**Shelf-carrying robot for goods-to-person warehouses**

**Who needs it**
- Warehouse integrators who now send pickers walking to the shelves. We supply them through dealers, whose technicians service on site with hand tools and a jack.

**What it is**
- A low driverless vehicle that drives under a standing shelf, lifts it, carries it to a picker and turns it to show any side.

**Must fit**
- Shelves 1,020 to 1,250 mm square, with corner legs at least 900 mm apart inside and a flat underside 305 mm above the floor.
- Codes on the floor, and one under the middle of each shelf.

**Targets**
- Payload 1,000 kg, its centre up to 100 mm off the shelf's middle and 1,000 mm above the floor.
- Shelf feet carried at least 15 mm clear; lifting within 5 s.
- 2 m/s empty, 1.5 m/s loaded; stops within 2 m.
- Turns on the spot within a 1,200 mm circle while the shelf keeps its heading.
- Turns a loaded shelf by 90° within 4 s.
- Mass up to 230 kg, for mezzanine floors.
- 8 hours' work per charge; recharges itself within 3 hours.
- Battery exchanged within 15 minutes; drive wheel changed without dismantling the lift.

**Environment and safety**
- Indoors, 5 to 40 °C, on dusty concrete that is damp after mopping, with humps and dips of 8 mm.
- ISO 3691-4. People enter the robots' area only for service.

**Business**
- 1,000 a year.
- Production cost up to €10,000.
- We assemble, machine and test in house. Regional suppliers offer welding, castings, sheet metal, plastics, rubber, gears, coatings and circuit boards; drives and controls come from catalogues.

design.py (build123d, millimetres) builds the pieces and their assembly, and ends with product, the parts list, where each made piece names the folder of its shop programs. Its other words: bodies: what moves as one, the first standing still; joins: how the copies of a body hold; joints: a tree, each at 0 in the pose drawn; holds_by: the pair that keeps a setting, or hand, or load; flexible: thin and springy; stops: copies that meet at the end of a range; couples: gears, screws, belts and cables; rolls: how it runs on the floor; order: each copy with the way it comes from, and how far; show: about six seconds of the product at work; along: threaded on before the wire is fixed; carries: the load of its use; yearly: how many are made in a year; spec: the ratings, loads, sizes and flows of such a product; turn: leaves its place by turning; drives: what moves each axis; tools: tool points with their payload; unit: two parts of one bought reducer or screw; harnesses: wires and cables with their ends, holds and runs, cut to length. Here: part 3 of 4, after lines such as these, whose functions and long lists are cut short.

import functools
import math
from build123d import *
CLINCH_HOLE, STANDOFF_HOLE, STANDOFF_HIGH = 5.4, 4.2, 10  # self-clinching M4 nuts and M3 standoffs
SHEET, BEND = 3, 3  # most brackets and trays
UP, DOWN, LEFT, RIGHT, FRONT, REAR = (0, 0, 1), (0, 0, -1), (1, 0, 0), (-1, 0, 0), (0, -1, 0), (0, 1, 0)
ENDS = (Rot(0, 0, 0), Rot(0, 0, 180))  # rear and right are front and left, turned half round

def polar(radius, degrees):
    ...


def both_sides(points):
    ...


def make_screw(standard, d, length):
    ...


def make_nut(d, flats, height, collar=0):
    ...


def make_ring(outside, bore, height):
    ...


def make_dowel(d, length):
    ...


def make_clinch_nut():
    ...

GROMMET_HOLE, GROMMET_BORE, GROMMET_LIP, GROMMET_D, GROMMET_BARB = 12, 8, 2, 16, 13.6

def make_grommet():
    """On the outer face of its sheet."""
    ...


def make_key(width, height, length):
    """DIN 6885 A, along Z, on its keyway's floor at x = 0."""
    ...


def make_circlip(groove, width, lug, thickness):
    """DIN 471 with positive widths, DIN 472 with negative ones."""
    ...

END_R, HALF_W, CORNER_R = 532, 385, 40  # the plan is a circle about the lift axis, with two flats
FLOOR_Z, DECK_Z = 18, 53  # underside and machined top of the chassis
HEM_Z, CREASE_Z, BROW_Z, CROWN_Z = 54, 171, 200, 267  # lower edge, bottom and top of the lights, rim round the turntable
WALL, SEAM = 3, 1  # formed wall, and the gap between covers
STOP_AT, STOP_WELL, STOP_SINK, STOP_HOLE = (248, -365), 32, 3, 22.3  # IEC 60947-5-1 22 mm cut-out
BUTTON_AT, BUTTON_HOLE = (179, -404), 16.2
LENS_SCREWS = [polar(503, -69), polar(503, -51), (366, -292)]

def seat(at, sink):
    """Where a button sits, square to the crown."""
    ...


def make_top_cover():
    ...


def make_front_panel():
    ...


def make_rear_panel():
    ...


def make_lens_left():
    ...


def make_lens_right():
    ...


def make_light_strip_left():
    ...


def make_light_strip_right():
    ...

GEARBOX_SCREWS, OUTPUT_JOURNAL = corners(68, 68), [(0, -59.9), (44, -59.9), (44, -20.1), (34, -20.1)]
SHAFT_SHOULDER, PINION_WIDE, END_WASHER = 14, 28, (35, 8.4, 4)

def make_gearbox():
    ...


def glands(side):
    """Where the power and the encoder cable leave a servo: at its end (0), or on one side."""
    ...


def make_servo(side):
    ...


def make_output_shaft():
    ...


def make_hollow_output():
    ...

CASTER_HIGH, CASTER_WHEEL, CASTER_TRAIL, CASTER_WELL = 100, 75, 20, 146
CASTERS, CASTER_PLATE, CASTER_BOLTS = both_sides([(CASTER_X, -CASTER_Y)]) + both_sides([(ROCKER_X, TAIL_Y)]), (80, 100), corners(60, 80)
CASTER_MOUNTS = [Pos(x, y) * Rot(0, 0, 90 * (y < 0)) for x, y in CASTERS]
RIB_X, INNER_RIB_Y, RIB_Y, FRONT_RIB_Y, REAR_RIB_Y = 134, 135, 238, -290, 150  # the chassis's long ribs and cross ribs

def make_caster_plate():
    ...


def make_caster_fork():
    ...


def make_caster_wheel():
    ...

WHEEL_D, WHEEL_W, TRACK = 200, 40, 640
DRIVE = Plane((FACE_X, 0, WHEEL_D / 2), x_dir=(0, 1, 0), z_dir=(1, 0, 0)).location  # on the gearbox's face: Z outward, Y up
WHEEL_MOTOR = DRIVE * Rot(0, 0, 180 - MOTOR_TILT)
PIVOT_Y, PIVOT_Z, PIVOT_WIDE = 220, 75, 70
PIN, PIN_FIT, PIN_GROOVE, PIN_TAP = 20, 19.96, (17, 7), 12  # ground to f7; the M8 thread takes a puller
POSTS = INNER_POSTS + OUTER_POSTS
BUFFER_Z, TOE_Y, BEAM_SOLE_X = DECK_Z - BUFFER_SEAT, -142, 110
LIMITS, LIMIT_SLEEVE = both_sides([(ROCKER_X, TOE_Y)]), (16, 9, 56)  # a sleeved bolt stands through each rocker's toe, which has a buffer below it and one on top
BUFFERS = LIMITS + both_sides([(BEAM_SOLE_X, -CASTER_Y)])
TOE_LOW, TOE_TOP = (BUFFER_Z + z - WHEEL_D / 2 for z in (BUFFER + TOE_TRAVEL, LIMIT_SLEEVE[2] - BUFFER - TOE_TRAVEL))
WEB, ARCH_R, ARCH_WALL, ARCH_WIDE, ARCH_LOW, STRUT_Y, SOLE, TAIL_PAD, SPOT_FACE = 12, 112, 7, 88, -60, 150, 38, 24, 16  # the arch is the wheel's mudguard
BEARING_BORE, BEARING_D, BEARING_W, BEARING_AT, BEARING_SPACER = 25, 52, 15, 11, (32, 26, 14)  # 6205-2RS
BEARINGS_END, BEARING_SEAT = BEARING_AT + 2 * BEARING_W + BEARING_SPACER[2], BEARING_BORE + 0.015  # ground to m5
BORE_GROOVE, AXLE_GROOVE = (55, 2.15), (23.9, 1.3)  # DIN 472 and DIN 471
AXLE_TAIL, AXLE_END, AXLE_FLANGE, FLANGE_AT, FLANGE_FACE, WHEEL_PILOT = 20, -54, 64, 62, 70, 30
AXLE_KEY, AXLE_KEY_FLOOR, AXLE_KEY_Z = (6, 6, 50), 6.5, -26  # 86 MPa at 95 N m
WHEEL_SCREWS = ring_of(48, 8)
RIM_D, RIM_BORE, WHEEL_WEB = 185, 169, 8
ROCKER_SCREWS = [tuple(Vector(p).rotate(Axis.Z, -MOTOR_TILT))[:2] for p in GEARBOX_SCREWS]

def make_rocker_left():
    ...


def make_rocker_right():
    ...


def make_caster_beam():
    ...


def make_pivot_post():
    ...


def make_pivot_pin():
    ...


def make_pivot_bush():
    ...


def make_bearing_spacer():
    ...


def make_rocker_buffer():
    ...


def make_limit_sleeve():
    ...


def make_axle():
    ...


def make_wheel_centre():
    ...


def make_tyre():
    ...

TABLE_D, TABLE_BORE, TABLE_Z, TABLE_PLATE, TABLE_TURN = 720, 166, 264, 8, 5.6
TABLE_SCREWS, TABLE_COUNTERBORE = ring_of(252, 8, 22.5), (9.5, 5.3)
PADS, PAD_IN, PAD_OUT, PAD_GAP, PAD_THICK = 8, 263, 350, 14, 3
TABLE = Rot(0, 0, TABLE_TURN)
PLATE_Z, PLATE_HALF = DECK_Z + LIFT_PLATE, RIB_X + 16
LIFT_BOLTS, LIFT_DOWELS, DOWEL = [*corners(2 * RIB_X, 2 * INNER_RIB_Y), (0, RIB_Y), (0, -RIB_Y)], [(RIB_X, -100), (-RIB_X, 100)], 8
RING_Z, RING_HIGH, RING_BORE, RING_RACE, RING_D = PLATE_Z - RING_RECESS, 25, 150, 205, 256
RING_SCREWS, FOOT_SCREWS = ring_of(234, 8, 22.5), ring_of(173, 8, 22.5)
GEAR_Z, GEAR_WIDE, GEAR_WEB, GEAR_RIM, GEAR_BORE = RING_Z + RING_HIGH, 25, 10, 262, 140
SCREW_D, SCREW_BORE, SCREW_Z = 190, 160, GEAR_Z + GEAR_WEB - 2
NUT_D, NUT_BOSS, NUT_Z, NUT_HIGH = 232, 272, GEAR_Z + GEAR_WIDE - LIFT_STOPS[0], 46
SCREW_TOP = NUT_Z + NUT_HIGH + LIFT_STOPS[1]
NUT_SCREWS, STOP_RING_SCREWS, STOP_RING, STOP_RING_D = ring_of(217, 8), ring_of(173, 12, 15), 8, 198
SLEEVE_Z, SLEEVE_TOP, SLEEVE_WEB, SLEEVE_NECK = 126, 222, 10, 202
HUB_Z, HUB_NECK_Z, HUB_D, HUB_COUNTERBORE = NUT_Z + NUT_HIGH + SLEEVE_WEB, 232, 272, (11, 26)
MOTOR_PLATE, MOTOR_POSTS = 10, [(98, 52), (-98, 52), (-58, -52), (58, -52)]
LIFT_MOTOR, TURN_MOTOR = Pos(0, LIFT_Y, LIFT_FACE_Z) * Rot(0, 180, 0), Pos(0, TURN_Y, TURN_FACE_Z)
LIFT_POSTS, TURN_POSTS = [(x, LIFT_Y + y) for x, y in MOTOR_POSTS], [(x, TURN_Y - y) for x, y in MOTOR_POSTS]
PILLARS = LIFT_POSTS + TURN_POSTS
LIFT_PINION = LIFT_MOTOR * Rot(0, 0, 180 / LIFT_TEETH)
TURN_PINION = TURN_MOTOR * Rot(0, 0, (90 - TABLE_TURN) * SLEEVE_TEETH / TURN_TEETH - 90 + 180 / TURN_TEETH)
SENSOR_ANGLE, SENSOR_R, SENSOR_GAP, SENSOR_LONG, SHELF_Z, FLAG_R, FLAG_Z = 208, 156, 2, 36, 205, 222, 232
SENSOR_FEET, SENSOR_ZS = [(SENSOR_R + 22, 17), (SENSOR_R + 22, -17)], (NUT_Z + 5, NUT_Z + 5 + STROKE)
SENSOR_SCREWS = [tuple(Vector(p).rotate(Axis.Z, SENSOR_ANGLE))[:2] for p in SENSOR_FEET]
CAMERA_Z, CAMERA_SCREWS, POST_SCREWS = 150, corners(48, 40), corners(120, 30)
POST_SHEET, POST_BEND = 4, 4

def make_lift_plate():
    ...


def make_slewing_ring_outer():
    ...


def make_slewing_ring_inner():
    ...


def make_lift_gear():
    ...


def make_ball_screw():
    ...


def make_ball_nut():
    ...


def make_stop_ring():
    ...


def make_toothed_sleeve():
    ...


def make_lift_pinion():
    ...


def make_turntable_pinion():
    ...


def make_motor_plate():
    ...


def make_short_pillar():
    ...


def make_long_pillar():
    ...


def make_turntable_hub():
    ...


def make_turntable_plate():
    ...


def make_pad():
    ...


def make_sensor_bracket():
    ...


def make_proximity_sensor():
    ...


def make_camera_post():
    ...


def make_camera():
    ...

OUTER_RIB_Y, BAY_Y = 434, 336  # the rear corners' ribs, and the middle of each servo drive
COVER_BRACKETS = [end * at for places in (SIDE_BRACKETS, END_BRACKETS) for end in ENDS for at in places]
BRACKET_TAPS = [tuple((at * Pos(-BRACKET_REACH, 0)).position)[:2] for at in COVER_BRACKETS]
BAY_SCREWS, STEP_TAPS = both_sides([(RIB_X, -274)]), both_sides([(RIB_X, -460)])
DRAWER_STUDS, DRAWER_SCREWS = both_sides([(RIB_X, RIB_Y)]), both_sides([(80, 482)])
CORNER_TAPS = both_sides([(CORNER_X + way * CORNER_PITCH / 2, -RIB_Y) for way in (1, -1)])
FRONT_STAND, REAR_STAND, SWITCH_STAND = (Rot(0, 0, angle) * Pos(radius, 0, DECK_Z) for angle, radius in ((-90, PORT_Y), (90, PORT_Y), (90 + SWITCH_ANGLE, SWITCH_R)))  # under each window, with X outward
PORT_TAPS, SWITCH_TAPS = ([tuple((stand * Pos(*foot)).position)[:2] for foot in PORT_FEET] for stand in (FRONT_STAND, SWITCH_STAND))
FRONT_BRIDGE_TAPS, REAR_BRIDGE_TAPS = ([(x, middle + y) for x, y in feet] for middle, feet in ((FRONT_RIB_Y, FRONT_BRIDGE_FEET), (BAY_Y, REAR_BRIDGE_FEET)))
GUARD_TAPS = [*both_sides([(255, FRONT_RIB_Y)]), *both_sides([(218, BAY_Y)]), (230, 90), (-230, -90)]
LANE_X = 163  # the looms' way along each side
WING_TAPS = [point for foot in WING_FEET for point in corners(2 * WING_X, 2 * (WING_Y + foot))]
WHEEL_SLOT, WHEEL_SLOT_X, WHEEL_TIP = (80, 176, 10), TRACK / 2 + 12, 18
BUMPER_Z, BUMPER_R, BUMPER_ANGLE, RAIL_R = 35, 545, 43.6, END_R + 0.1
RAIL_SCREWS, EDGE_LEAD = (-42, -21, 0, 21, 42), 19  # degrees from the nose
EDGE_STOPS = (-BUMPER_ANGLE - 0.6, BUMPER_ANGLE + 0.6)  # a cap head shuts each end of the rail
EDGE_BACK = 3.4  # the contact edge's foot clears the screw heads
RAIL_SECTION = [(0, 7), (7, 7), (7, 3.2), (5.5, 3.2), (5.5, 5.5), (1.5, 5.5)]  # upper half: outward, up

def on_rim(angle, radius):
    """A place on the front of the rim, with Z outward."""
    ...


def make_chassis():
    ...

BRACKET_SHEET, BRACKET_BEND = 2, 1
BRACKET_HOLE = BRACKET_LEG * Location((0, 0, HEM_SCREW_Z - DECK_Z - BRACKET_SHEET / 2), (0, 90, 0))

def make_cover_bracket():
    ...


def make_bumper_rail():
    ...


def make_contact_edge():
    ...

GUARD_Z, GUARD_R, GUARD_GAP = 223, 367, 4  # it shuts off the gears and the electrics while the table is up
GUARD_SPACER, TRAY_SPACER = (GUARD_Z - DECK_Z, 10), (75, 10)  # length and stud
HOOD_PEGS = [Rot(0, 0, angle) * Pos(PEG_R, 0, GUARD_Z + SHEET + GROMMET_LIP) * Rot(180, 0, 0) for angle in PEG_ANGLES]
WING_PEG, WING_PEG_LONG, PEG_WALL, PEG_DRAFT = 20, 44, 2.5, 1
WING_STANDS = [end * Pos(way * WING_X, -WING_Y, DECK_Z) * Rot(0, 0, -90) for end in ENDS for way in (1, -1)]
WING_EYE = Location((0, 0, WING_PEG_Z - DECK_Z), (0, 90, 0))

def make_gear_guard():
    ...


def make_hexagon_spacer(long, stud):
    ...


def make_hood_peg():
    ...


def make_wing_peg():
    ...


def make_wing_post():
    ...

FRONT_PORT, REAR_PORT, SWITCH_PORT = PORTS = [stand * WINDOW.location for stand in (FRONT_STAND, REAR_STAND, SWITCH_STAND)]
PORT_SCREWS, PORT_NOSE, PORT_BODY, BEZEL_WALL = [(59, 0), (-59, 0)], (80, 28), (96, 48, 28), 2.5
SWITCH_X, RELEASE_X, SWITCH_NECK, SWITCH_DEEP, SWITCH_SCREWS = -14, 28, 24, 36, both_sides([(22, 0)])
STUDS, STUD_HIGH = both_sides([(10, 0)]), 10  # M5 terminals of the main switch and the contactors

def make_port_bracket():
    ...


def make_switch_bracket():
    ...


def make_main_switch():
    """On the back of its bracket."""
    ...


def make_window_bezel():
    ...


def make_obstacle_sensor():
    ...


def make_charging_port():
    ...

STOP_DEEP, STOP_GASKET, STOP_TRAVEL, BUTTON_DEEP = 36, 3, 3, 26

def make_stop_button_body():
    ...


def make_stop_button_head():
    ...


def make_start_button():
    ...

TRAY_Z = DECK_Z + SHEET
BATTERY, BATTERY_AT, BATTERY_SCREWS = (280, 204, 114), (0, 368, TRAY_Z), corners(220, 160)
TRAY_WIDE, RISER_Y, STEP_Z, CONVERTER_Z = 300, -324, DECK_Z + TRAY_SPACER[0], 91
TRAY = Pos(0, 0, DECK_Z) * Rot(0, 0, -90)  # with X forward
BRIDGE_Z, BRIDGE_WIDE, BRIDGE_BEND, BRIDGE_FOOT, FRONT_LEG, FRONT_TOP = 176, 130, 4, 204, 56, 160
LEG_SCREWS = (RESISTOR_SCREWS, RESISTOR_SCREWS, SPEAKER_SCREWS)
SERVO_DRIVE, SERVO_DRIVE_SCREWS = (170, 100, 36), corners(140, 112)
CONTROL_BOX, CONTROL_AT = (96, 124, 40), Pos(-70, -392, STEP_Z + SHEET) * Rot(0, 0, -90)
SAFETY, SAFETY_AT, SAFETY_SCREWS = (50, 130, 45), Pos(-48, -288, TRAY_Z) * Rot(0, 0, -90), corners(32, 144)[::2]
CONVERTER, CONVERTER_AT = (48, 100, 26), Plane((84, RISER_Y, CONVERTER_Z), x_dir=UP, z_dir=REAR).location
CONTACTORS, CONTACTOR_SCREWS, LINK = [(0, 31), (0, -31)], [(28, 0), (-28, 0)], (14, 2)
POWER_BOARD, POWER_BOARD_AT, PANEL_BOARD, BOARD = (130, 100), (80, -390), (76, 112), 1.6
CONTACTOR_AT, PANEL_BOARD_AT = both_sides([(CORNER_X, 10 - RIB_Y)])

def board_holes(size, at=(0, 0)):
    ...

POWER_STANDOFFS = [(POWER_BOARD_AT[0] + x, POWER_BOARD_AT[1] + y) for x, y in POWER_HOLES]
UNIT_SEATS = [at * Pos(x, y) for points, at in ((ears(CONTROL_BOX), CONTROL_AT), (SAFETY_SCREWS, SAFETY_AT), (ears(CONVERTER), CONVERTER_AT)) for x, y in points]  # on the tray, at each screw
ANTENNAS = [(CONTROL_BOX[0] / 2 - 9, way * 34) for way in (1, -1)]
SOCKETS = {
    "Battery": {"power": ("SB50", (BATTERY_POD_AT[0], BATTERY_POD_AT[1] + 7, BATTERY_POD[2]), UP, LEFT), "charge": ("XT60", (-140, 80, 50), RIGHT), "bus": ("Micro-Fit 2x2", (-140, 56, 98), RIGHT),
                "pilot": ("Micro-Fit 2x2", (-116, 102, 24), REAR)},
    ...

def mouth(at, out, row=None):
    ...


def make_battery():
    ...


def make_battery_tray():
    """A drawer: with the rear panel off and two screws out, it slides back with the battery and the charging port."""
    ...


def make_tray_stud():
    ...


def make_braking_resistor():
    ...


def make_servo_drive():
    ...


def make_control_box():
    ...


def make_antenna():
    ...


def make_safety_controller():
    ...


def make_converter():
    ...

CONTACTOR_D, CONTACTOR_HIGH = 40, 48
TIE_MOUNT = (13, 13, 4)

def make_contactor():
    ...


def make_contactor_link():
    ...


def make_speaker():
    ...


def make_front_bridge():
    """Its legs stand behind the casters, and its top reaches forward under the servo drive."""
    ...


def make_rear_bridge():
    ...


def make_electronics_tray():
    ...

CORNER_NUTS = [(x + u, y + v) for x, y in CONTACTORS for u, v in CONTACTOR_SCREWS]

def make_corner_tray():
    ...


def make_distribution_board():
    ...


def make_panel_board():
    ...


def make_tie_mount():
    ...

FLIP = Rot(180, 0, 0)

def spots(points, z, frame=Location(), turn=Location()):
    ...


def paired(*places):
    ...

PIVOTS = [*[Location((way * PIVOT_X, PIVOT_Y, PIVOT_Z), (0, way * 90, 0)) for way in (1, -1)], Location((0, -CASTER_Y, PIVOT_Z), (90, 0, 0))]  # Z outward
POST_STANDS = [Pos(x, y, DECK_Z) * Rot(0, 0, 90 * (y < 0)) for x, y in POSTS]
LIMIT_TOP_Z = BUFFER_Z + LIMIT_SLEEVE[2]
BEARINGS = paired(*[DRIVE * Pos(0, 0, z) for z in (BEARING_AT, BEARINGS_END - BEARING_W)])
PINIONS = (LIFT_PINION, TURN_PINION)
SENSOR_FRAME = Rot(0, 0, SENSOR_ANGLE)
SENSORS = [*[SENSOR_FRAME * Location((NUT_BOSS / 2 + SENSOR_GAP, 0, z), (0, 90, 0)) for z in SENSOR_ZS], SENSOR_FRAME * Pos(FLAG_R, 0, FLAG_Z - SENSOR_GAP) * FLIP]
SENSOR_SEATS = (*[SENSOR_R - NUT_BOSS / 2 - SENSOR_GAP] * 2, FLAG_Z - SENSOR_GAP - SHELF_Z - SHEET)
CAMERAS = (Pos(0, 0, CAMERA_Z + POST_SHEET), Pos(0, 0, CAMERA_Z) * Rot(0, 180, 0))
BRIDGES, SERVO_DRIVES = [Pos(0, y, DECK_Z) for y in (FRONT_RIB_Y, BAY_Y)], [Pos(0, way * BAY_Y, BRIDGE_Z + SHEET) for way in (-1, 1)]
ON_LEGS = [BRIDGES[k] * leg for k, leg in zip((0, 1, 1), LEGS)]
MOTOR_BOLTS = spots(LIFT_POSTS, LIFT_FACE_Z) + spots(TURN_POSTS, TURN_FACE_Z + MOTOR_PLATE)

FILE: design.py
MAIN_SWITCH, RELEASE = SWITCH_PORT * Pos(SWITCH_X, 0, -SHEET), SWITCH_PORT * Pos(RELEASE_X, 0)
OUTER_STUDS, INNER_STUDS = spots(STUDS, TRAY_Z + CONTACTOR_HIGH, Pos(*CONTACTOR_AT))  # midway between the contactors
STANDOFFS = spots(POWER_STANDOFFS, STEP_Z) + spots(board_holes(PANEL_BOARD, PANEL_BOARD_AT), DECK_Z)
WASHER = (18, 8.4, 3)  # thick, since it spans a pillar's seat
# Cable tie mounts: what each sticks to, where, the way that face looks, and the way the loom runs
TIES = {
    **{f"{side} {k}": ("Chassis-1", (way * LANE_X, y, DECK_Z), UP, REAR) for side, way in (("left", 1), ("right", -1)) for k, y in enumerate((-INNER_RIB_Y, REAR_RIB_Y, RIB_Y), 2)},
    "left 1": ("Chassis-1", (106, -RIB_Y, DECK_Z), UP, REAR), "right 1": ("Chassis-1", (-LANE_X, -RIB_Y, DECK_Z), UP, REAR), "battery leads": ("Chassis-1", (LANE_X, OUTER_RIB_Y, DECK_Z), UP, REAR),
    **{f"{side} corner": ("Chassis-1", (way * 210, -RIB_Y, DECK_Z), UP, LEFT) for side, way in (("left", 1), ("right", -1))},
    **{f"tray {side}": ("Electronics tray-1", (way * 95, -458, STEP_Z + SHEET), UP, LEFT) for side, way in (("left", 1), ("right", -1))},
    "tray rear": ("Electronics tray-1", (85, -276, TRAY_Z), UP, LEFT), "riser": ("Electronics tray-1", (-62, RISER_Y, 114), REAR, LEFT),
    **{f"bridge {side}": ("Rear bridge-1", (way * (LANE_X + 6), BAY_Y, TRAY_Z), UP, REAR) for side, way in (("left", 1), ("right", -1))},
    **{f"bridge top {side}": ("Rear bridge-1", (way * 120, BAY_Y + 57, BRIDGE_Z + SHEET), UP, LEFT) for side, way in (("left", 1), ("right", -1))},
    "rear drive back": ("Servo drive-2", (0, BAY_Y + SERVO_DRIVE[1] / 2, BRIDGE_Z + 22), REAR, LEFT), "control box": ("Control box-1", (CONTROL_AT * Pos(-20, -CONTROL_BOX[1] / 2, 15)).position, RIGHT, REAR),
    "left lane": ("Lift plate-1", (PLATE_HALF, 0, DECK_Z + 7), LEFT, REAR), "right lane": ("Lift plate-1", (-PLATE_HALF, 25, DECK_Z + 7), RIGHT, REAR),
    "sensor bracket": ("Sensor bracket-1", (*polar(SENSOR_FEET[0][0], SENSOR_ANGLE), PLATE_Z + SHEET), UP, REAR),
    "sensors": ("Chassis-1", (-200, -INNER_RIB_Y, DECK_Z), UP, REAR), "cameras": ("Chassis-1", (-110, -RIB_Y, DECK_Z), UP, REAR), "under the plate": ("Lift plate-1", (0, -100, DECK_Z), DOWN, REAR),
}

@functools.cache
def places():
    stop, buttons = seat(STOP_AT, STOP_SINK).location, [seat((way * BUTTON_AT[0], way * BUTTON_AT[1]), 0).location for way in (1, -1)]
    return {
        "Chassis": [Location()],
        "Dowel": spots(LIFT_DOWELS, DECK_Z - 10),
        "Caster beam": PIVOTS[2:],
        "Caster plate": CASTER_MOUNTS,
        "Caster fork": spots(CASTERS, 0),
        "Caster wheel": [Location((x, y + CASTER_TRAIL, CASTER_WHEEL / 2), (0, way * 90, 0)) for x, y in CASTERS for way in (1, -1)],
        "Caster bolt": [at for mount in CASTER_MOUNTS for at in spots(CASTER_BOLTS, CASTER_HIGH + TAIL_PAD, mount)],
        "Caster nut": [at for mount in CASTER_MOUNTS for at in spots(CASTER_BOLTS, CASTER_HIGH - 5, mount, FLIP)],
        "Pivot post": POST_STANDS,
        "Post screw": spots(POSTS, FLOOR_Z, turn=FLIP),
        "Rocker buffer": spots(BUFFERS, BUFFER_Z) + spots(LIMITS, WHEEL_D / 2 + TOE_TOP),
        "Limit sleeve": spots(LIMITS, BUFFER_Z),
        "Limit washer": spots(LIMITS, LIMIT_TOP_Z),
        "Limit bolt": spots(LIMITS, LIMIT_TOP_Z + END_WASHER[2]),
        "Rocker left": [DRIVE],
        "Rocker right": [ENDS[1] * DRIVE],
        "Pivot bush": [pivot * turn * Pos(0, 0, PIVOT_WIDE / 2) for pivot in PIVOTS for turn in (Location(), FLIP)],
        "Pivot pin": PIVOTS,
        "Pin set screw": [post * Location((0, PIN_GROOVE[0] / 2 + SCREWS["Pin set screw"][2], PIVOT_Z - DECK_Z), (-90, 0, 0)) for post in POST_STANDS[:len(PIVOTS)]],
        "Bearing spacer": paired(DRIVE * Pos(0, 0, BEARING_AT + BEARING_W)),
        "Wheel bearing outer ring": BEARINGS,
        "Wheel bearing inner ring": BEARINGS,
        "Bore circlip": paired(DRIVE * Pos(0, 0, BEARINGS_END)),
        "Shaft circlip": paired(DRIVE * Pos(0, 0, BEARING_AT) * FLIP),
        "Axle": paired(DRIVE),
        "Axle key": paired(DRIVE * Pos(AXLE_KEY_FLOOR, 0, AXLE_KEY_Z)),
        "Wheel gearbox": paired(WHEEL_MOTOR),
        "Wheel servo motor": paired(WHEEL_MOTOR),
        "Wheel gearbox output": paired(DRIVE),
        "Wheel gearbox screw": paired(*spots(ROCKER_SCREWS, WEB, DRIVE)),
        "Wheel centre": paired(DRIVE),
        "Tyre": paired(DRIVE),
        "Wheel screw": paired(*spots(WHEEL_SCREWS, FLANGE_FACE + WHEEL_WEB, DRIVE)),
        "Lift plate": [Pos(0, 0, DECK_Z)],
        "Lift plate bolt": spots(LIFT_BOLTS, PLATE_Z),
        "Slewing ring outer": [Pos(0, 0, RING_Z)],
        "Slewing ring inner": [Pos(0, 0, RING_Z)],
        "Slewing ring screw": spots(RING_SCREWS, DECK_Z, turn=FLIP),
        "Lift gear": [Pos(0, 0, GEAR_Z)],
        "Lift gear screw": spots(FOOT_SCREWS, RING_Z + 9, turn=FLIP),
        "Ball screw": [Pos(0, 0, SCREW_Z)],
        "Ball nut": [TABLE * Pos(0, 0, NUT_Z)],
        "Stop ring": [Pos(0, 0, SCREW_TOP)],
        "Stop ring screw": spots(STOP_RING_SCREWS, SCREW_TOP + STOP_RING),
        "Toothed sleeve": [TABLE * Pos(0, 0, SLEEVE_Z)],
        "Turntable hub": [TABLE * Pos(0, 0, TABLE_Z)],
        "Hub screw": spots(NUT_SCREWS, TABLE_Z - HUB_COUNTERBORE[1], TABLE),
        "Turntable plate": [TABLE * Pos(0, 0, TABLE_Z)],
        "Turntable screw": spots(TABLE_SCREWS, TABLE_Z + TABLE_PLATE - TABLE_COUNTERBORE[1], TABLE),
        "Pad": [TABLE * Rot(0, 0, 360 * (k + 0.5) / PADS) * Pos(0, 0, TABLE_Z + TABLE_PLATE) for k in range(PADS)],
        "Motor plate": [LIFT_MOTOR, TURN_MOTOR * Rot(0, 0, 180)],
        "Short pillar": spots(LIFT_POSTS, PLATE_Z),
        "Long pillar": spots(TURN_POSTS, PLATE_Z),
        "Pillar screw": spots(PILLARS, DECK_Z, turn=FLIP),
        "Motor plate washer": MOTOR_BOLTS,
        "Motor plate bolt": [at * Pos(0, 0, WASHER[2]) for at in MOTOR_BOLTS],
        "Lift gearbox": [LIFT_MOTOR],
        "Lift servo motor": [LIFT_MOTOR],
        "Lift gearbox output": [LIFT_PINION],
        "Turntable gearbox": [TURN_MOTOR],
        "Turntable servo motor": [TURN_MOTOR],
        "Turntable gearbox output": [TURN_PINION],
        "Gearbox screw": [at for motor in (LIFT_MOTOR, TURN_MOTOR) for at in spots(GEARBOX_SCREWS, MOTOR_PLATE, motor)],
        "Lift pinion": [LIFT_PINION * Pos(0, 0, SHAFT_SHOULDER)],
        "Turntable pinion": [TURN_PINION * Pos(0, 0, SHAFT_SHOULDER)],
        "Pinion washer": [at * Pos(0, 0, SHAFT_SHOULDER + PINION_WIDE) for at in PINIONS],
        "Pinion screw": [at * Pos(0, 0, SHAFT_SHOULDER + PINION_WIDE + END_WASHER[2]) for at in PINIONS],
        "Sensor bracket": [SENSOR_FRAME * Pos(0, 0, PLATE_Z)],
        "Sensor bracket screw": spots(SENSOR_SCREWS, PLATE_Z + SHEET),
        "Proximity sensor": SENSORS,
        "Sensor nut": [at * Pos(0, 0, z + side) for at, z in zip(SENSORS, SENSOR_SEATS) for side in (-4, SHEET)],
        "Camera post": [Pos(0, 0, RING_Z)],
        "Camera post screw": spots(POST_SCREWS, RING_Z + POST_SHEET),
        "Code camera": CAMERAS,
        "Camera screw": [at for camera in CAMERAS for at in spots(CAMERA_SCREWS[::2], 4, camera)],
        "Electronics tray": [TRAY],
        "Tray spacer": spots(STEP_TAPS, DECK_Z),
        "Tray spacer screw": spots(STEP_TAPS, STEP_Z + SHEET),
        "Bay screw": spots(BAY_SCREWS, TRAY_Z),
        "Corner tray": spots([CONTACTOR_AT, PANEL_BOARD_AT], DECK_Z),
        "Corner screw": spots(CORNER_TAPS, TRAY_Z),
        "Tray nut": [at * Pos(0, 0, -SHEET) * FLIP for at in UNIT_SEATS] + spots(CORNER_NUTS, DECK_Z, Pos(*CONTACTOR_AT), FLIP),
        "Unit screw": [at * Pos(0, 0, SHEET) for at in UNIT_SEATS] + spots(CORNER_NUTS, TRAY_Z + SHEET, Pos(*CONTACTOR_AT)),
        "Standoff": STANDOFFS,
        "Board screw": [at * Pos(0, 0, STANDOFF_HIGH + BOARD) for at in STANDOFFS],
        "Distribution board": spots([POWER_BOARD_AT], STEP_Z + STANDOFF_HIGH),
        "Panel board": spots([PANEL_BOARD_AT], DECK_Z + STANDOFF_HIGH),
        "Control box": [CONTROL_AT],
        "Antenna": spots(ANTENNAS, CONTROL_BOX[2], CONTROL_AT),
        "Safety controller": [SAFETY_AT],
        "Converter": [CONVERTER_AT],
        "Contactor": spots(CONTACTORS, TRAY_Z, Pos(*CONTACTOR_AT)),
        "Contactor link": [OUTER_STUDS],
        "Terminal nut": spots(CONTACTORS, 0, INNER_STUDS) + spots(CONTACTORS, LINK[1], OUTER_STUDS) + spots(STUDS, -SWITCH_DEEP, MAIN_SWITCH, FLIP),
        "Tie mount": [Plane(at, x_dir=along, z_dir=up).location for _, at, up, along in TIES.values()],
        "Battery": [Pos(*BATTERY_AT)],
        "Battery tray": [REAR_STAND],
        "Battery screw": spots(BATTERY_SCREWS, -SHEET, Pos(*BATTERY_AT), FLIP),
        "Tray stud": spots(DRAWER_STUDS, DECK_Z),
        "Battery tray screw": spots(DRAWER_SCREWS, TRAY_Z),
        "Front bridge": BRIDGES[:1],
        "Front bridge screw": spots(FRONT_BRIDGE_TAPS, TRAY_Z),
        "Rear bridge": BRIDGES[1:],
        "Rear bridge screw": spots(REAR_BRIDGE_TAPS, TRAY_Z),
        "Bridge nut": [at for drive in SERVO_DRIVES for at in spots(SERVO_DRIVE_SCREWS, -SHEET, drive, FLIP)],
        "Braking resistor": ON_LEGS[:2],
        "Speaker": ON_LEGS[2:],
        "Leg nut": [at for leg, points in zip(ON_LEGS, LEG_SCREWS) for at in spots(points, -SHEET, leg, FLIP)],
        "Leg screw": [at for leg, points in zip(ON_LEGS, LEG_SCREWS) for at in spots(points, SHEET, leg)],
        "Servo drive": SERVO_DRIVES,
        "Servo drive screw": [at for drive in SERVO_DRIVES for at in spots(SERVO_DRIVE_SCREWS, SHEET, drive)],
        "Port bracket": [FRONT_STAND],
        "Switch bracket": [SWITCH_STAND],
        "Port bracket screw": spots(PORT_TAPS + SWITCH_TAPS, TRAY_Z),
        "Obstacle sensor": [FRONT_PORT],
        "Charging port": [REAR_PORT],
        "Main switch": [MAIN_SWITCH],
        "Switch screw": spots(SWITCH_SCREWS, SHEET, MAIN_SWITCH),
        "Brake release button": [RELEASE],
        "Brake release nut": [RELEASE * Pos(0, 0, -SHEET) * FLIP],
        "Window bezel": PORTS,
        "Bezel screw": [at for port in PORTS for at in spots(PORT_SCREWS, BEZEL_WALL, port)],
        "Bumper rail": ENDS,
        "Rail screw": paired(*[on_rim(angle, RAIL_R + RAIL_SECTION[-1][0]) for angle in RAIL_SCREWS]),
        "Contact edge": ENDS,
        "Edge stop screw": paired(*[on_rim(angle, RAIL_R) for angle in EDGE_STOPS]),
        "Long guard spacer": spots(GUARD_TAPS, DECK_Z),
        "Gear guard": [Pos(0, 0, GUARD_Z)],
        "Guard screw": spots(GUARD_TAPS, GUARD_Z + SHEET),
        "Wing post": WING_STANDS,
        "Wing post screw": spots(WING_TAPS, TRAY_Z),
        "Grommet": [peg * Pos(0, 0, GROMMET_LIP) * FLIP for peg in HOOD_PEGS] + [stand * WING_EYE for stand in WING_STANDS],
        "Hood peg": HOOD_PEGS,
        "Wing peg": [stand * WING_EYE * Pos(0, 0, GROMMET_LIP + 1) * Rot(0, 180 + PEG_DRAFT, 0) for stand in WING_STANDS],
        "Cover bracket": COVER_BRACKETS,
        "Cover bracket screw": spots(BRACKET_TAPS, DECK_Z + BRACKET_SHEET),
        "Bracket nut": [at * BRACKET_HOLE * Pos(0, 0, -BRACKET_SHEET / 2) * FLIP for at in COVER_BRACKETS],
        "Hem screw": [at * BRACKET_HOLE * Pos(0, 0, BRACKET_SHEET / 2 + WALL + 0.1) for at in COVER_BRACKETS],
        "Top cover": [Location()],
        "Stop button body": paired(stop),
        "Stop button head": paired(stop),
        "Stop button gasket": paired(stop * Pos(0, 0, -WALL) * FLIP),
        "Stop button nut": paired(stop * Pos(0, 0, -WALL - 0.85 * STOP_GASKET) * FLIP),
        "Start button": buttons,
        "Start button nut": [button * Pos(0, 0, -WALL - 0.1) * FLIP for button in buttons],
        "Front panel": ENDS[:1],
        "Rear panel": ENDS[1:],
        "Lens left": ENDS,
        "Lens right": ENDS,
        "Light strip left": ENDS,
        "Light strip right": ENDS,
        "Lens screw": paired(*spots(both_sides(LENS_SCREWS), CREASE_Z - WALL, turn=FLIP)),
    }


def copies(piece, part):
    return [place * part for place in places()[piece]]


# Screws: standard, diameter, length. Machine screws have medium thread lock, or a nylon patch where they touch plastic; the pieces name plain ones
SCREWS = {
    "Caster bolt": ("ISO4762", 8, 40), "Limit bolt": ("ISO4762", 8, 80), "Post screw": ("ISO10642", 10, 35), "Pin set screw": ("ISO4026", 6, 8),
    "Wheel gearbox screw": ("ISO4762", 8, 25), "Wheel screw": ("ISO4762", 6, 16), "Lift plate bolt": ("ISO4762", 10, 25),
    "Slewing ring screw": ("ISO4762", 8, 25), "Lift gear screw": ("ISO4762", 6, 35), "Stop ring screw": ("ISO10642", 6, 20), "Hub screw": ("ISO4762", 6, 90),
    "Turntable screw": ("ISO4762", 5, 12), "Pillar screw": ("ISO10642", 8, 25), "Motor plate bolt": ("ISO4762", 8, 25), "Gearbox screw": ("ISO10642", 8, 25),
    "Pinion screw": ("ISO7380", 8, 16), "Sensor bracket screw": ("ISO4762", 5, 12), "Camera post screw": ("ISO4762", 5, 12), "Camera screw": ("ISO7380", 4, 8),
    "Bay screw": ("ISO7380", 6, 16), "Corner screw": ("ISO7380", 5, 12), "Unit screw": ("ISO7380", 4, 10), "Board screw": ("ISO7380", 3, 8),
    "Battery screw": ("ISO10642", 4, 10), "Battery tray screw": ("ISO4762", 6, 16), "Front bridge screw": ("ISO7380", 5, 8), "Rear bridge screw": ("ISO7380", 5, 12),
    "Servo drive screw": ("ISO7380", 4, 8), "Leg screw": ("ISO7380", 4, 8), "Port bracket screw": ("ISO4762", 5, 12), "Bezel screw": ("ISO7380", 4, 12), "Switch screw": ("ISO7380", 4, 10),
    "Rail screw": ("ISO7380", 3, 8), "Edge stop screw": ("ISO4762", 6, 10), "Guard screw": ("ISO7380", 5, 12), "Wing post screw": ("ISO4762", 5, 12),
    "Tray spacer screw": ("ISO7380", 5, 12), "Cover bracket screw": ("ISO4762", 5, 12), "Hem screw": ("ISO7380-2", 4, 10), "Lens screw": ("TAPPING", 3.5, 13),
}


def screws(piece):
    return copies(piece, make_screw(*SCREWS[piece]))


if __name__ == "__main__":
    assembly = Compound(children=[
        *copies("Chassis", make_chassis()),  # Chassis
        *copies("Dowel", make_dowel(DOWEL, 20)),  # Dowel
        *copies("Caster beam", make_caster_beam()),  # Caster beam
        *copies("Caster plate", make_caster_plate()),  # Caster plate
        *copies("Caster fork", make_caster_fork()),  # Caster fork
        *copies("Caster wheel", make_caster_wheel()),  # Caster wheel
        *screws("Caster bolt"),  # Caster bolt
        *copies("Caster nut", make_nut(8, 13, 6.8, 2.4)),  # Caster nut
        *copies("Pivot post", make_pivot_post()),  # Pivot post
        *screws("Post screw"),  # Post screw
        *copies("Rocker buffer", make_rocker_buffer()),  # Rocker buffer
        *copies("Limit sleeve", make_limit_sleeve()),  # Limit sleeve
        *copies("Limit washer", make_ring(*END_WASHER)),  # Limit washer
        *screws("Limit bolt"),  # Limit bolt
        *copies("Rocker left", make_rocker_left()),  # Rocker left
        *copies("Rocker right", make_rocker_right()),  # Rocker right
        *copies("Pivot bush", make_pivot_bush()),  # Pivot bush
        *copies("Pivot pin", make_pivot_pin()),  # Pivot pin
        *screws("Pin set screw"),  # Pin set screw
        *copies("Bearing spacer", make_bearing_spacer()),  # Bearing spacer
        *copies("Wheel bearing outer ring", make_ring(BEARING_D, 33.7, BEARING_W)),  # Wheel bearing outer ring
        *copies("Wheel bearing inner ring", make_ring(33.6, BEARING_BORE, BEARING_W)),  # Wheel bearing inner ring
        *copies("Bore circlip", make_circlip(BORE_GROOVE[0], -4.2, -6.7, 2)),  # Bore circlip
        *copies("Shaft circlip", make_circlip(AXLE_GROOVE[0], 2.7, 4.4, 1.2)),  # Shaft circlip
        *copies("Axle", make_axle()),  # Axle
        *copies("Axle key", make_key(*AXLE_KEY)),  # Axle key
        *copies("Wheel gearbox", make_gearbox()),  # Wheel gearbox
        *copies("Wheel servo motor", make_servo(0)),  # Wheel servo motor
        *copies("Wheel gearbox output", make_hollow_output()),  # Wheel gearbox output
        *screws("Wheel gearbox screw"),  # Wheel gearbox screw
        *copies("Wheel centre", make_wheel_centre()),  # Wheel centre
        *copies("Tyre", make_tyre()),  # Tyre
        *screws("Wheel screw"),  # Wheel screw
        *copies("Lift plate", make_lift_plate()),  # Lift plate
        *screws("Lift plate bolt"),  # Lift plate bolt
        *copies("Slewing ring outer", make_slewing_ring_outer()),  # Slewing ring outer
        *copies("Slewing ring inner", make_slewing_ring_inner()),  # Slewing ring inner
        *screws("Slewing ring screw"),  # Slewing ring screw
        *copies("Lift gear", make_lift_gear()),  # Lift gear
        *screws("Lift gear screw"),  # Lift gear screw
        *copies("Ball screw", make_ball_screw()),  # Ball screw
        *copies("Ball nut", make_ball_nut()),  # Ball nut
        *copies("Stop ring", make_stop_ring()),  # Stop ring
        *screws("Stop ring screw"),  # Stop ring screw
        *copies("Toothed sleeve", make_toothed_sleeve()),  # Toothed sleeve
        *copies("Turntable hub", make_turntable_hub()),  # Turntable hub
        *screws("Hub screw"),  # Hub screw
        *copies("Turntable plate", make_turntable_plate()),  # Turntable plate
        *screws("Turntable screw"),  # Turntable screw
        *copies("Pad", make_pad()),  # Pad
        *copies("Motor plate", make_motor_plate()),  # Motor plate
        *copies("Short pillar", make_short_pillar()),  # Short pillar
        *copies("Long pillar", make_long_pillar()),  # Long pillar
        *screws("Pillar screw"),  # Pillar screw
        *copies("Motor plate washer", make_ring(*WASHER)),  # Motor plate washer
        *screws("Motor plate bolt"),  # Motor plate bolt
        *copies("Lift gearbox", make_gearbox()),  # Lift gearbox
        *copies("Lift servo motor", make_servo(-1)),  # Lift servo motor
        *copies("Lift gearbox output", make_output_shaft()),  # Lift gearbox output
        *copies("Turntable gearbox", make_gearbox()),  # Turntable gearbox
        *copies("Turntable servo motor", make_servo(1)),  # Turntable servo motor
        *copies("Turntable gearbox output", make_output_shaft()),  # Turntable gearbox output
        *screws("Gearbox screw"),  # Gearbox screw
        *copies("Lift pinion", make_lift_pinion()),  # Lift pinion
        *copies("Turntable pinion", make_turntable_pinion()),  # Turntable pinion
        *copies("Pinion washer", make_ring(*END_WASHER)),  # Pinion washer
        *screws("Pinion screw"),  # Pinion screw
        *copies("Sensor bracket", make_sensor_bracket()),  # Sensor bracket
        *screws("Sensor bracket screw"),  # Sensor bracket screw
        *copies("Proximity sensor", make_proximity_sensor()),  # Proximity sensor
        *copies("Sensor nut", make_nut(8, 13, 4)),  # Sensor nut
        *copies("Camera post", make_camera_post()),  # Camera post
        *screws("Camera post screw"),  # Camera post screw
        *copies("Code camera", make_camera()),  # Code camera
        *screws("Camera screw"),  # Camera screw
        *copies("Electronics tray", make_electronics_tray()),  # Electronics tray
        *copies("Tray spacer", make_hexagon_spacer(*TRAY_SPACER)),  # Tray spacer
        *screws("Tray spacer screw"),  # Tray spacer screw
        *screws("Bay screw"),  # Bay screw
        *copies("Corner tray", make_corner_tray()),  # Corner tray
        *screws("Corner screw"),  # Corner screw
        *copies("Tray nut", make_clinch_nut()),  # Tray nut
        *screws("Unit screw"),  # Unit screw
        *copies("Standoff", make_ring(STANDOFF_HOLE, 3, STANDOFF_HIGH)),  # Standoff
        *screws("Board screw"),  # Board screw
        *copies("Distribution board", make_distribution_board()),  # Distribution board
        *copies("Panel board", make_panel_board()),  # Panel board
        *copies("Control box", make_control_box()),  # Control box
        *copies("Antenna", make_antenna()),  # Antenna
        *copies("Safety controller", make_safety_controller()),  # Safety controller
        *copies("Converter", make_converter()),  # Converter
        *copies("Contactor", make_contactor()),  # Contactor
        *copies("Contactor link", make_contactor_link()),  # Contactor link
        *copies("Terminal nut", make_nut(5, 8, 4.7, 1.5)),  # Terminal nut
        *copies("Tie mount", make_tie_mount()),  # Tie mount
        *copies("Battery", make_battery()),  # Battery
        *copies("Battery tray", make_battery_tray()),  # Battery tray
        *screws("Battery screw"),  # Battery screw
        *copies("Tray stud", make_tray_stud()),  # Tray stud
        *screws("Battery tray screw"),  # Battery tray screw
        *copies("Front bridge", make_front_bridge()),  # Front bridge
        *screws("Front bridge screw"),  # Front bridge screw
        *copies("Rear bridge", make_rear_bridge()),  # Rear bridge
        *screws("Rear bridge screw"),  # Rear bridge screw
        *copies("Bridge nut", make_clinch_nut()),  # Bridge nut
        *copies("Braking resistor", make_braking_resistor()),  # Braking resistor
        *copies("Speaker", make_speaker()),  # Speaker
        *copies("Leg nut", make_clinch_nut()),  # Leg nut
        *screws("Leg screw"),  # Leg screw
        *copies("Servo drive", make_servo_drive()),  # Servo drive
        *screws("Servo drive screw"),  # Servo drive screw
        *copies("Port bracket", make_port_bracket()),  # Port bracket
        *copies("Switch bracket", make_switch_bracket()),  # Switch bracket
        *screws("Port bracket screw"),  # Port bracket screw
        *copies("Obstacle sensor", make_obstacle_sensor()),  # Obstacle sensor
        *copies("Charging port", make_charging_port()),  # Charging port
        *copies("Main switch", make_main_switch()),  # Main switch
        *screws("Switch screw"),  # Switch screw
        *copies("Brake release button", make_start_button()),  # Brake release button
        *copies("Brake release nut", make_nut(16, 19, 3)),  # Brake release nut
        *copies("Window bezel", make_window_bezel()),  # Window bezel
        *screws("Bezel screw"),  # Bezel screw
        *copies("Bumper rail", make_bumper_rail()),  # Bumper rail
        *screws("Rail screw"),  # Rail screw
        *copies("Contact edge", make_contact_edge()),  # Contact edge
        *screws("Edge stop screw"),  # Edge stop screw
        *copies("Long guard spacer", make_hexagon_spacer(*GUARD_SPACER)),  # Long guard spacer
        *copies("Gear guard", make_gear_guard()),  # Gear guard
        *screws("Guard screw"),  # Guard screw
        *copies("Wing post", make_wing_post()),  # Wing post
        *screws("Wing post screw"),  # Wing post screw
        *copies("Grommet", make_grommet()),  # Grommet
        *copies("Hood peg", make_hood_peg()),  # Hood peg
        *copies("Wing peg", make_wing_peg()),  # Wing peg
        *copies("Cover bracket", make_cover_bracket()),  # Cover bracket
        *screws("Cover bracket screw"),  # Cover bracket screw
        *copies("Bracket nut", make_clinch_nut()),  # Bracket nut
        *screws("Hem screw"),  # Hem screw
        *copies("Top cover", make_top_cover()),  # Top cover
        *copies("Stop button body", make_stop_button_body()),  # Stop button body
        *copies("Stop button head", make_stop_button_head()),  # Stop button head
        *copies("Stop button gasket", make_ring(32, 22.2, STOP_GASKET)),  # Stop button gasket
        *copies("Stop button nut", make_nut(22, 27, 5)),  # Stop button nut
        *copies("Start button", make_start_button()),  # Start button
        *copies("Start button nut", make_nut(16, 19, 3)),  # Start button nut
        *copies("Front panel", make_front_panel()),  # Front panel
        *copies("Rear panel", make_rear_panel()),  # Rear panel
        *copies("Lens left", make_lens_left()),  # Lens left
        *copies("Lens right", make_lens_right()),  # Lens right
        *copies("Light strip left", make_light_strip_left()),  # Light strip left
        *copies("Light strip right", make_light_strip_right()),  # Light strip right
        *screws("Lens screw"),  # Lens screw
    ])


# ---------------------------------------------------------------- order of assembly
SIDES, PANELS = ("left", "right"), ("Front panel-1", "Rear panel-1")


def every(*pieces):
    return [f"{piece}-{k + 1}" for piece in pieces for k in range(len(places()[piece]))]


def share(k, count, *pieces):
    """The copies that belong to unit k of count like units."""
    return [name for piece in pieces for name in every(piece)[k * len(places()[piece]) // count:(k + 1) * len(places()[piece]) // count]]


def put(names, way=UP, travel=60):
    return {"put": names, "from": list(way), "travel": travel}


def aside(name, steps, way=UP, travel=300):
    return [{"group": name, "steps": steps}, put([f"@{name}"], way, travel)]


def caster_steps(k):
    nuts = [put([name], Plane(CASTER_MOUNTS[k]).x_dir * math.copysign(1, x)) for name, (x, y) in zip(share(k, 4, "Caster nut"), CASTER_BOLTS)]
    return [put(share(k, 4, "Caster plate", "Caster fork", "Caster wheel"), DOWN, 110), *nuts, put(share(k, 4, "Caster bolt"))]


def bush_steps(k):
    return [put([bush], Plane(PIVOTS[k]).z_dir * way) for bush, way in zip(share(k, 3, "Pivot bush"), (1, -1))]


def pin_steps(k):
    return [put(share(k, 3, "Pivot pin"), Plane(PIVOTS[k]).z_dir, 160), *driven_in("Pin set screw", k, k + 1)]


def rocker_steps(k):
    own, (out, inward) = functools.partial(share, k, 2), (LEFT, RIGHT)[::1 - 2 * k]
    inner, outer = (put(list(rings), out, 90) for rings in zip(own("Wheel bearing outer ring"), own("Wheel bearing inner ring")))
    return [*aside(f"{SIDES[k]} drive unit", [
        {"put": every(f"Rocker {SIDES[k]}")}, *bush_steps(k),
        inner, put(own("Bearing spacer"), out, 90), outer, put(own("Bore circlip"), out), put(own("Axle"), out, 160), put(own("Shaft circlip"), inward, 90),
        put(own("Axle key"), (REAR, FRONT)[k], 20), put(own("Wheel gearbox", "Wheel servo motor", "Wheel gearbox output"), inward, 70), put(own("Wheel gearbox screw"), out, 110),
        *caster_steps(k + 2), put([TOE_BUFFERS[k]])]), *pin_steps(k)]


def wheel_steps(k):
    """The wheel goes in tipped, behind the rim, and swings upright onto its axle."""
    own, way = functools.partial(share, k, 2), 1 - 2 * k
    up, out = polar(WHEEL_D, way * WHEEL_TIP)
    swing = {"at": [way * WHEEL_SLOT_X, 0, -WHEEL_D / 4], "axis": REAR, "angle": way * WHEEL_TIP}
    return [{"group": f"wheel {k + 1}", "steps": [{"put": own("Wheel centre")}, {"put": own("Tyre"), "in_place": "poured"}]},
            {"put": [f"@wheel {k + 1}"], "turn": swing, "path": [[out, 0, up]]}, put(own("Wheel screw"), (way, 0, 0), 30)]


def gearmotor_steps(k, name, out):
    own = functools.partial(share, k, 2)
    return aside(f"{name.lower()} gearmotor", [
        {"put": every(f"{name} gearbox", f"{name} servo motor", f"{name} gearbox output")}, put(own("Motor plate"), out), put(own("Gearbox screw"), out),
        put(every(f"{name} pinion"), out), put(own("Pinion washer"), out), put(own("Pinion screw"), out)])


def sensor_steps(k):
    way = Plane(SENSORS[k]).z_dir
    front, back = share(k, 3, "Sensor nut")
    return [put([f"Proximity sensor-{k + 1}"], -way, 40), put([front], -way, 25), put([back], way, 14)]


def button_steps(k):
    own = functools.partial(share, k, 2)
    stop, start = (Plane(places()[piece][k]).z_dir for piece in ("Stop button body", "Start button"))
    return [put(own("Stop button body", "Stop button head"), stop), put(own("Stop button gasket"), -stop), put(own("Stop button nut"), -stop),
            put(own("Start button"), start), put(own("Start button nut"), -start)]


def end_steps(k):
    own = functools.partial(share, k, 2)
    lights = [step for side in ("left", "right") for step in aside(f"light {side} {k + 1}", [{"put": own(f"Lens {side}")}, put(own(f"Light strip {side}"), DOWN)], UP, 60)]
    return aside(f"end {k + 1}", [{"put": [PANELS[k]]}, put(own("Wing peg"), DOWN), *lights, put(own("Lens screw"), DOWN, 30)], (FRONT, REAR)[k], 420)


def driven_in(piece, first=0, last=None):
    """A step for each screw, along its own axis."""
    return [put([name], Plane(place).z_dir, 30) for name, place in list(zip(every(piece), places()[piece]))[first:last]]


def bridge_steps(k, name, *more):
    own = functools.partial(share, k, 2)
    return [*aside(f"servo drive {k + 1}", [{"put": every(name)}, put(own("Bridge nut"), DOWN), *more, put(own("Servo drive")), put(own("Servo drive screw"))]), put(every(f"{name} screw"))]


def tie_steps(*hosts):
    return [put([name], up, 8) for name, (host, _, up, _) in zip(every("Tie mount"), TIES.values()) if host in every(*hosts)]


def bezel_steps(k):
    return [put(share(k, 3, piece), Plane(PORTS[k]).z_dir) for piece in ("Window bezel", "Bezel screw")]


SWITCH_OUT = Plane(SWITCH_PORT).z_dir
DECK_BUFFERS, BEAM_BUFFERS, TOE_BUFFERS = (share(k, 3, "Rocker buffer") for k in range(3))
ORDER = [
    {"put": ["Chassis-1"]}, put(every("Dowel", "Pivot post") + DECK_BUFFERS + BEAM_BUFFERS), *tie_steps("Chassis"),
    *aside("front casters", [{"put": ["Caster beam-1"]}, *bush_steps(2), *caster_steps(0), *caster_steps(1)]), *pin_steps(2),
    *rocker_steps(0), *rocker_steps(1), put(every("Post screw"), DOWN),  # the pins line the posts up before these are tightened
    put(every("Limit sleeve"), UP, 80), put(every("Limit washer")), put(every("Limit bolt"), UP, 100),

    *aside("lift unit", [
        {"put": ["Lift plate-1"]}, put(every("Short pillar", "Long pillar")), put(every("Pillar screw"), DOWN),
        *aside("cameras", [{"put": ["Camera post-1"]}, put(["Code camera-1"]), put(["Code camera-2"], DOWN, 110), put(share(0, 2, "Camera screw")), put(share(1, 2, "Camera screw"), DOWN, 110)]),
        put(every("Camera post screw")),
        *aside("screw jack", [
            {"put": ["Ball screw-1", "Ball nut-1"]}, put(["Stop ring-1"]), put(every("Stop ring screw")), put(["Lift gear-1"], DOWN),
            put(["Slewing ring outer-1", "Slewing ring inner-1"], DOWN), put(every("Lift gear screw"), DOWN), put(["Toothed sleeve-1"], UP, 110)]),
        put(every("Slewing ring screw"), DOWN)]),
    put(every("Lift plate bolt")),
    *aside("lift sensors", [{"put": ["Sensor bracket-1"]}, *sensor_steps(2), *sensor_steps(1), *sensor_steps(0)]), put(every("Sensor bracket screw")),
    *[step for k, (bracket, nut) in enumerate(zip(every("Cover bracket"), every("Bracket nut")))
      for step in aside(f"cover bracket {k + 1}", [{"put": [bracket]}, put([nut], Plane(places()["Bracket nut"][k]).z_dir, 10)], UP, 60)],
    put(every("Cover bracket screw")),
    *[step for k, (post, grommet) in enumerate(zip(every("Wing post"), share(1, 2, "Grommet")))
      for step in aside(f"wing post {k + 1}", [{"put": [post]}, put([grommet], (FRONT, REAR)[k // 2], 10)], UP, 60)],
    *aside("main switch", [{"put": ["Switch bracket-1"]}, put(["Brake release button-1"], SWITCH_OUT), put(["Brake release nut-1"], -SWITCH_OUT), put(["Main switch-1"], -SWITCH_OUT),
                           put(every("Switch screw"), SWITCH_OUT), put(every("Terminal nut")[4:], -SWITCH_OUT), *bezel_steps(2)]),
    put(["Port bracket-1"]), put(every("Port bracket screw", "Wing post screw")), {"put": ["Obstacle sensor-1"], "path": [[0, 17, 0], [0, 0, 150]]}, *bezel_steps(0),
    put(every("Tray spacer"), UP, 100),
    *aside("main tray", [{"put": ["Electronics tray-1"]}, put(every("Tray nut")[:4] + every("Standoff")[:5], DOWN), put(every("Tray nut")[4:6], FRONT, 20),
                         put(["Converter-1"], REAR), put(every("Unit screw")[4:6], REAR)]),
    *aside("contactor tray", [{"put": ["Corner tray-1"]}, put(every("Tray nut")[6:], DOWN)]),
    *aside("panel tray", [{"put": ["Corner tray-2"]}, put(every("Standoff")[5:], DOWN)]),
    put(every("Bay screw", "Tray spacer screw", "Corner screw", "Tray stud")),
    *bridge_steps(1, "Rear bridge", *driven_in("Leg nut", 2), *tie_steps("Rear bridge"), put(["Braking resistor-2"], LEFT), put(["Speaker-1"], RIGHT), *driven_in("Leg screw", 2)),
    put(every("Distribution board", "Panel board", "Control box", "Safety controller", "Contactor"), UP, 200), put(["Contactor link-1"]),
    *tie_steps("Electronics tray", "Servo drive", "Control box", "Lift plate", "Sensor bracket"), put(every("Board screw", "Antenna") + every("Unit screw")[:4] + every("Unit screw")[6:]), put(every("Terminal nut")[:4]),
    *gearmotor_steps(0, "Lift", DOWN), *gearmotor_steps(1, "Turntable", UP), put(every("Motor plate washer")), put(every("Motor plate bolt"), UP, 160),
    put(["Bumper rail-1"], FRONT), put(["Bumper rail-2"], REAR), *driven_in("Rail screw"), put(["Contact edge-1"], FRONT), put(["Contact edge-2"], REAR), *driven_in("Edge stop screw"),
    *bridge_steps(0, "Front bridge", *driven_in("Leg nut", 0, 2), put(["Braking resistor-1"], LEFT), *driven_in("Leg screw", 0, 2)),
    put(every("Long guard spacer"), UP, 200), *aside("gear guard", [{"put": ["Gear guard-1"]}, put(share(0, 2, "Grommet"), UP, 10)]), put(every("Guard screw")),
    *wheel_steps(0), *wheel_steps(1),
    *aside("hood", [{"put": ["Top cover-1"]}, put(every("Hood peg"), DOWN), *button_steps(0), *button_steps(1)]), *driven_in("Hem screw", 0, 4),
    *aside("battery", [{"put": ["Battery tray-1"]}, put(["Battery-1"], UP, 120), put(every("Battery screw"), DOWN), put(["Charging port-1"], UP, 80), *bezel_steps(1)], REAR, 340),
    put(every("Battery tray screw")), *end_steps(0), *end_steps(1), *driven_in("Hem screw", 4),
    put(["Turntable hub-1"], UP, 120), put(every("Hub screw"), UP, 120), put(["Turntable plate-1"]), put(every("Turntable screw", "Pad")),
]


# ---------------------------------------------------------------- wiring
# 50 V, 50 A: battery (its own 63 A fuse) > main switch > distribution board > two contactors in series > a 40 A fuse for each dual servo drive.
#   A drive limits its supply to 35 A, both motors at rated power; the two wheels at 2 m/s take 34 A together, and up to 71 A for a second at peak torque.
#   Before the contactors close, a relay on the board charges the drives through 47 ohm.
# 24 V, 4.7 A: distribution board (5 A fuse at 50 V, ahead of the contactors) > converter > panel board > safety controller (4 A fuse), which feeds the drives' logic
#   and brakes; control box and lights (4 A fuse); lift sensors behind 0.5 A.
# 58 V, 20 A: charging port > the battery's own fused inlet, which stays dead until the port's pilot line reports the dock.
# The front drive runs the left wheel and the lift, the rear drive the right wheel and the turntable; each motor has a power and brake lead, and an encoder cable.
#   Each drive's chopper has a braking resistor, for what the motors return while the battery is cut off or full. At 60 V the two take 4.8 kW; the wheels give 3.8 kW at most.
# Stop buttons, contact edges and the obstacle sensor go to the safety controller. For each of them it drops HALT, on which the drives brake with all the grip of the tyres:
#   1.4 m/s2 under a centred 1000 kg, and 0.8 at least. Once both drives report STILL, or after 2.5 s, it drops both STO lines and BRAKE24, the brakes' only supply.
#   Buttons and edges also open both contactors, whose mirror contacts must close before a reset.
#   It runs at 2 m/s empty and 1.5 loaded, and so stops within 1.4 m of the sensor's 3. It turns on the spot to go back, and reverses only to dock, at 0.05 m/s,
#   from which it stops within 4 of the contact edge's 5.9 mm.
#   The drives' logic stays on. While the brake release button is held, the wheel brakes open with the torque off, and the robot can be pushed.
# Both cameras go to the control box. CAN links it with the drives and the battery, and with the panel board and the safety controller.
MAIN, BRANCH, HEAVY = "16 mm2 silicone", "10 mm2 silicone", "AWG12 silicone"
MAIN_AMPS, BRANCH_AMPS, MOTOR_AMPS = 50, 35, 20


def socket(unit, name, k=0, after=None):
    plug, *where = SOCKETS[unit][name]
    face = Plane(places()[unit][k] * mouth(*where).location)
    return {"on": f"{unit}-{k + 1}", "by": plug, "at": list(face.origin), "out": list(face.z_dir), "row": list(face.x_dir), "keyed": "coding rib and label", **({"after": after} if after else {})}


def drive_socket(name, k):
    return socket("Servo drive", name, k, "Front bridge screw-1")


def lead(unit, at, out, k=0):
    face = Plane(places()[unit][k] * Plane(at, z_dir=out).location)
    return {"on": f"{unit}-{k + 1}", "by": "lead", "at": list(face.origin), "out": list(face.z_dir)}


def stud(unit, k, out):
    under = Plane(places()["Terminal nut"][k])
    return {"on": unit, "by": "ring M5", "at": list(under.origin), "out": out, "row": list(under.z_dir)}


def terminal(ref, out=REAR):
    """A two-pole terminal block, which shrouds its ferrules and clamps them by springs."""
    return {"board": "Distribution board-1", "ref": ref, "by": "ferrule", "out": out, "amps": 76, "mm2": 16}


def header(board, ref):
    return {"board": f"{board} board-1", "ref": ref, "keyed": "label"}


def run(*stations, **words):
    return {"via": list(stations), **words}


def wires(size, amps, start, end, *cores):
    """Each core is 'net pin pin colour'."""
    return [[net, f"{start}.{a}", f"{end}.{b}", f"{size} {colour}", amps] for net, a, b, colour in map(str.split, cores)]


def cable(kind, start, end, *cores):
    """Each core is (net, colour, amps); it has the same pin at both ends."""
    return {"kind": kind, "from": start, "to": end, "cores": [[net, str(pin), str(pin), colour, amps] for pin, (net, colour, amps) in enumerate(cores, 1)]}


def harness(name, ends, runs, wires=(), cables=(), across=5, after="Board screw-1"):
    """Its bundle is tied to each mount that the runs name, and is so many mm across at all or at each of them."""
    named, across = [station for one in runs for station in one["via"]], across if isinstance(across, dict) else dict.fromkeys(TIES, across)
    holds = {tie: {"tie": f"Tie mount-{k}", "at": list(Vector(at) + Vector(up) * (TIE_MOUNT[2] + across[tie] / 2)), "along": along}
             for k, (tie, (_, at, up, along)) in enumerate(TIES.items(), 1) if tie in named}
    return {"name": name, "after": after, "ends": ends, "holds": holds, "runs": runs, "wires": list(wires), "cables": list(cables)}


def servo_cables(name, motor, k, side, drive, hand, lengths):
    power, feedback = ({"servo": lead(motor, gland.origin, gland.z_dir, k), "drive": drive_socket(f"{use} {hand}", drive)} for use, gland in zip(("motor", "encoder"), glands(side)))
    return [harness(f"{name} motor", power, [run("servo", lengths[0], "drive", cover="braid")],
                    [*wires(HEAVY, MOTOR_AMPS, "servo", "drive", "U 1 1 brown", "V 2 2 black", "W 3 3 grey"),
                     *wires("AWG16 silicone", 0.4, "servo", "drive", "PE 4 4 green-yellow", "BRAKE+ 5 5 red", "BRAKE- 6 6 blue")], after="Front bridge screw-1"),
            harness(f"{name} encoder", feedback, [run("servo", lengths[1], "drive")], after="Front bridge screw-1",
                    cables=[cable("4x0.14 screened cable", "servo", "drive", ("+5V", "red", 0.2), ("0V", "black", 0.2), ("SD+", "blue", 0.01), ("SD-", "white", 0.01))])]


def safety_wires(start, end):
    """From the safety controller to a servo drive."""
    return [*wires("AWG22", 1.1, start, end, "LOGIC24 1 1 red", "GND 2 2 black", "BRAKE24 3 3 orange"),
            *wires("AWG22", 0.02, start, end, "HALT 4 4 white", "STO_A 5 5 yellow", "STO_B 6 6 violet", "RELEASE 7 7 grey", "STILL 8 8 green")]


def edge_plug(k, way, mate):
    """One half of the inline pair behind the rim."""
    face = Plane(ENDS[k] * on_rim(EDGE_LEAD, END_R - 32))
    return {"by": "Micro-Fit 2x1", "at": list(face.origin), "out": list(face.z_dir * way), "mates": f"{('Front', 'Rear')[k]} {mate}", "fitted_in_place": way > 0}


def edge_lead(k):
    back = Plane(on_rim(EDGE_LEAD, RAIL_R + EDGE_BACK))
    return harness(f"{('Front', 'Rear')[k]} edge lead", {"edge": lead("Contact edge", back.origin, -back.z_dir, k), "plug": edge_plug(k, 1, "loom.edge")}, [run("edge", 29, "plug", cover="sleeve")],
                   wires("AWG22", 0.01, "edge", "plug", "EDGE+ 1 1 brown", "EDGE- 2 2 grey"), after=f"Contact edge-{k + 1}")


def end_fittings(k):
    """Lights, buttons and contact edge of the front (0) or the rear (1)."""
    return {"left light": socket("Light strip left", "supply", k), "right light": socket("Light strip right", "supply", k), "edge": edge_plug(k, -1, "edge lead.plug"),
            "stop": socket("Stop button body", "contacts", k, "Hem screw-1"), "start": socket("Start button", "contacts", k, "Hem screw-1"),
            "panel": header("Panel", f"J{7 + k}"), "safety": socket("Safety controller", ("front", "rear")[k])}


def end_wires(k):
    return [*wires("AWG22", 0.2, "panel", "left light", "+24V 1 1 red", f"LIGHT{k + 1} 4 2 blue"), *wires("AWG22", 0.2, "panel", "right light", "+24V 2 1 red", f"LIGHT{k + 1} 5 2 blue"),
            *wires("AWG22", 0.01, "panel", "start", f"START{k + 1} 3 1 white", "GND 6 2 black"), *wires("AWG22", 0.01, "safety", "edge", "EDGE+ 5 1 brown", "EDGE- 6 2 grey"),
            *wires("AWG22", 0.01, "safety", "stop", "TEST_A 1 1 yellow", "STOP_A 2 2 orange", "TEST_B 3 3 green", "STOP_B 4 4 violet")]


def bus(start, end):
    return cable("3x0.14 screened cable", start, end, ("CANH", "yellow", 0.05), ("CANL", "green", 0.05), ("GND", "black", 0.05))


def fed(start, end, *signals):
    return cable("4x0.14 screened cable", start, end, ("+24V", "brown", 0.15), ("GND", "blue", 0.15), *[(net, colour, 0.02) for net, colour in zip(signals, ("black", "white"))])


HARNESSES = [
    harness("Main power", {"battery": socket("Battery", "power", after="Battery tray screw-1"), "switch in": stud("Main switch-1", 5, DOWN), "switch out": stud("Main switch-1", 4, DOWN),
                           "J1": terminal("J1"), "J3": terminal("J3"), "drive": drive_socket("supply", 1)},
            [run("bridge left", 102, "left 4", 91, "left 3", 155, "left lane", 140, "left 2", 125, "left 1", cover="braid"), run("battery", 200, [138, 484, 155], [158, 465, 115], "battery leads", 100, "bridge left", cover="braid"),
             run("battery leads", 112, "switch in"), run("switch out", 115, "bridge left"),
             run("left 1", 145, "J1"), run("left 1", 160, "J3"), run("drive", 220, [150, 275, 190], [160, 255, 140], [165, 275, 92], "left 4")],
            [*wires(MAIN, MAIN_AMPS, "battery", "switch in", "PACK 1 1 red"), *wires(MAIN, MAIN_AMPS, "switch out", "J1", "BAT 1 1 red"), *wires(MAIN, MAIN_AMPS, "battery", "J1", "GND 2 2 black"),
             *wires(BRANCH, BRANCH_AMPS, "J3", "drive", "REAR 2 1 red", "GND 1 2 black")], across=17),
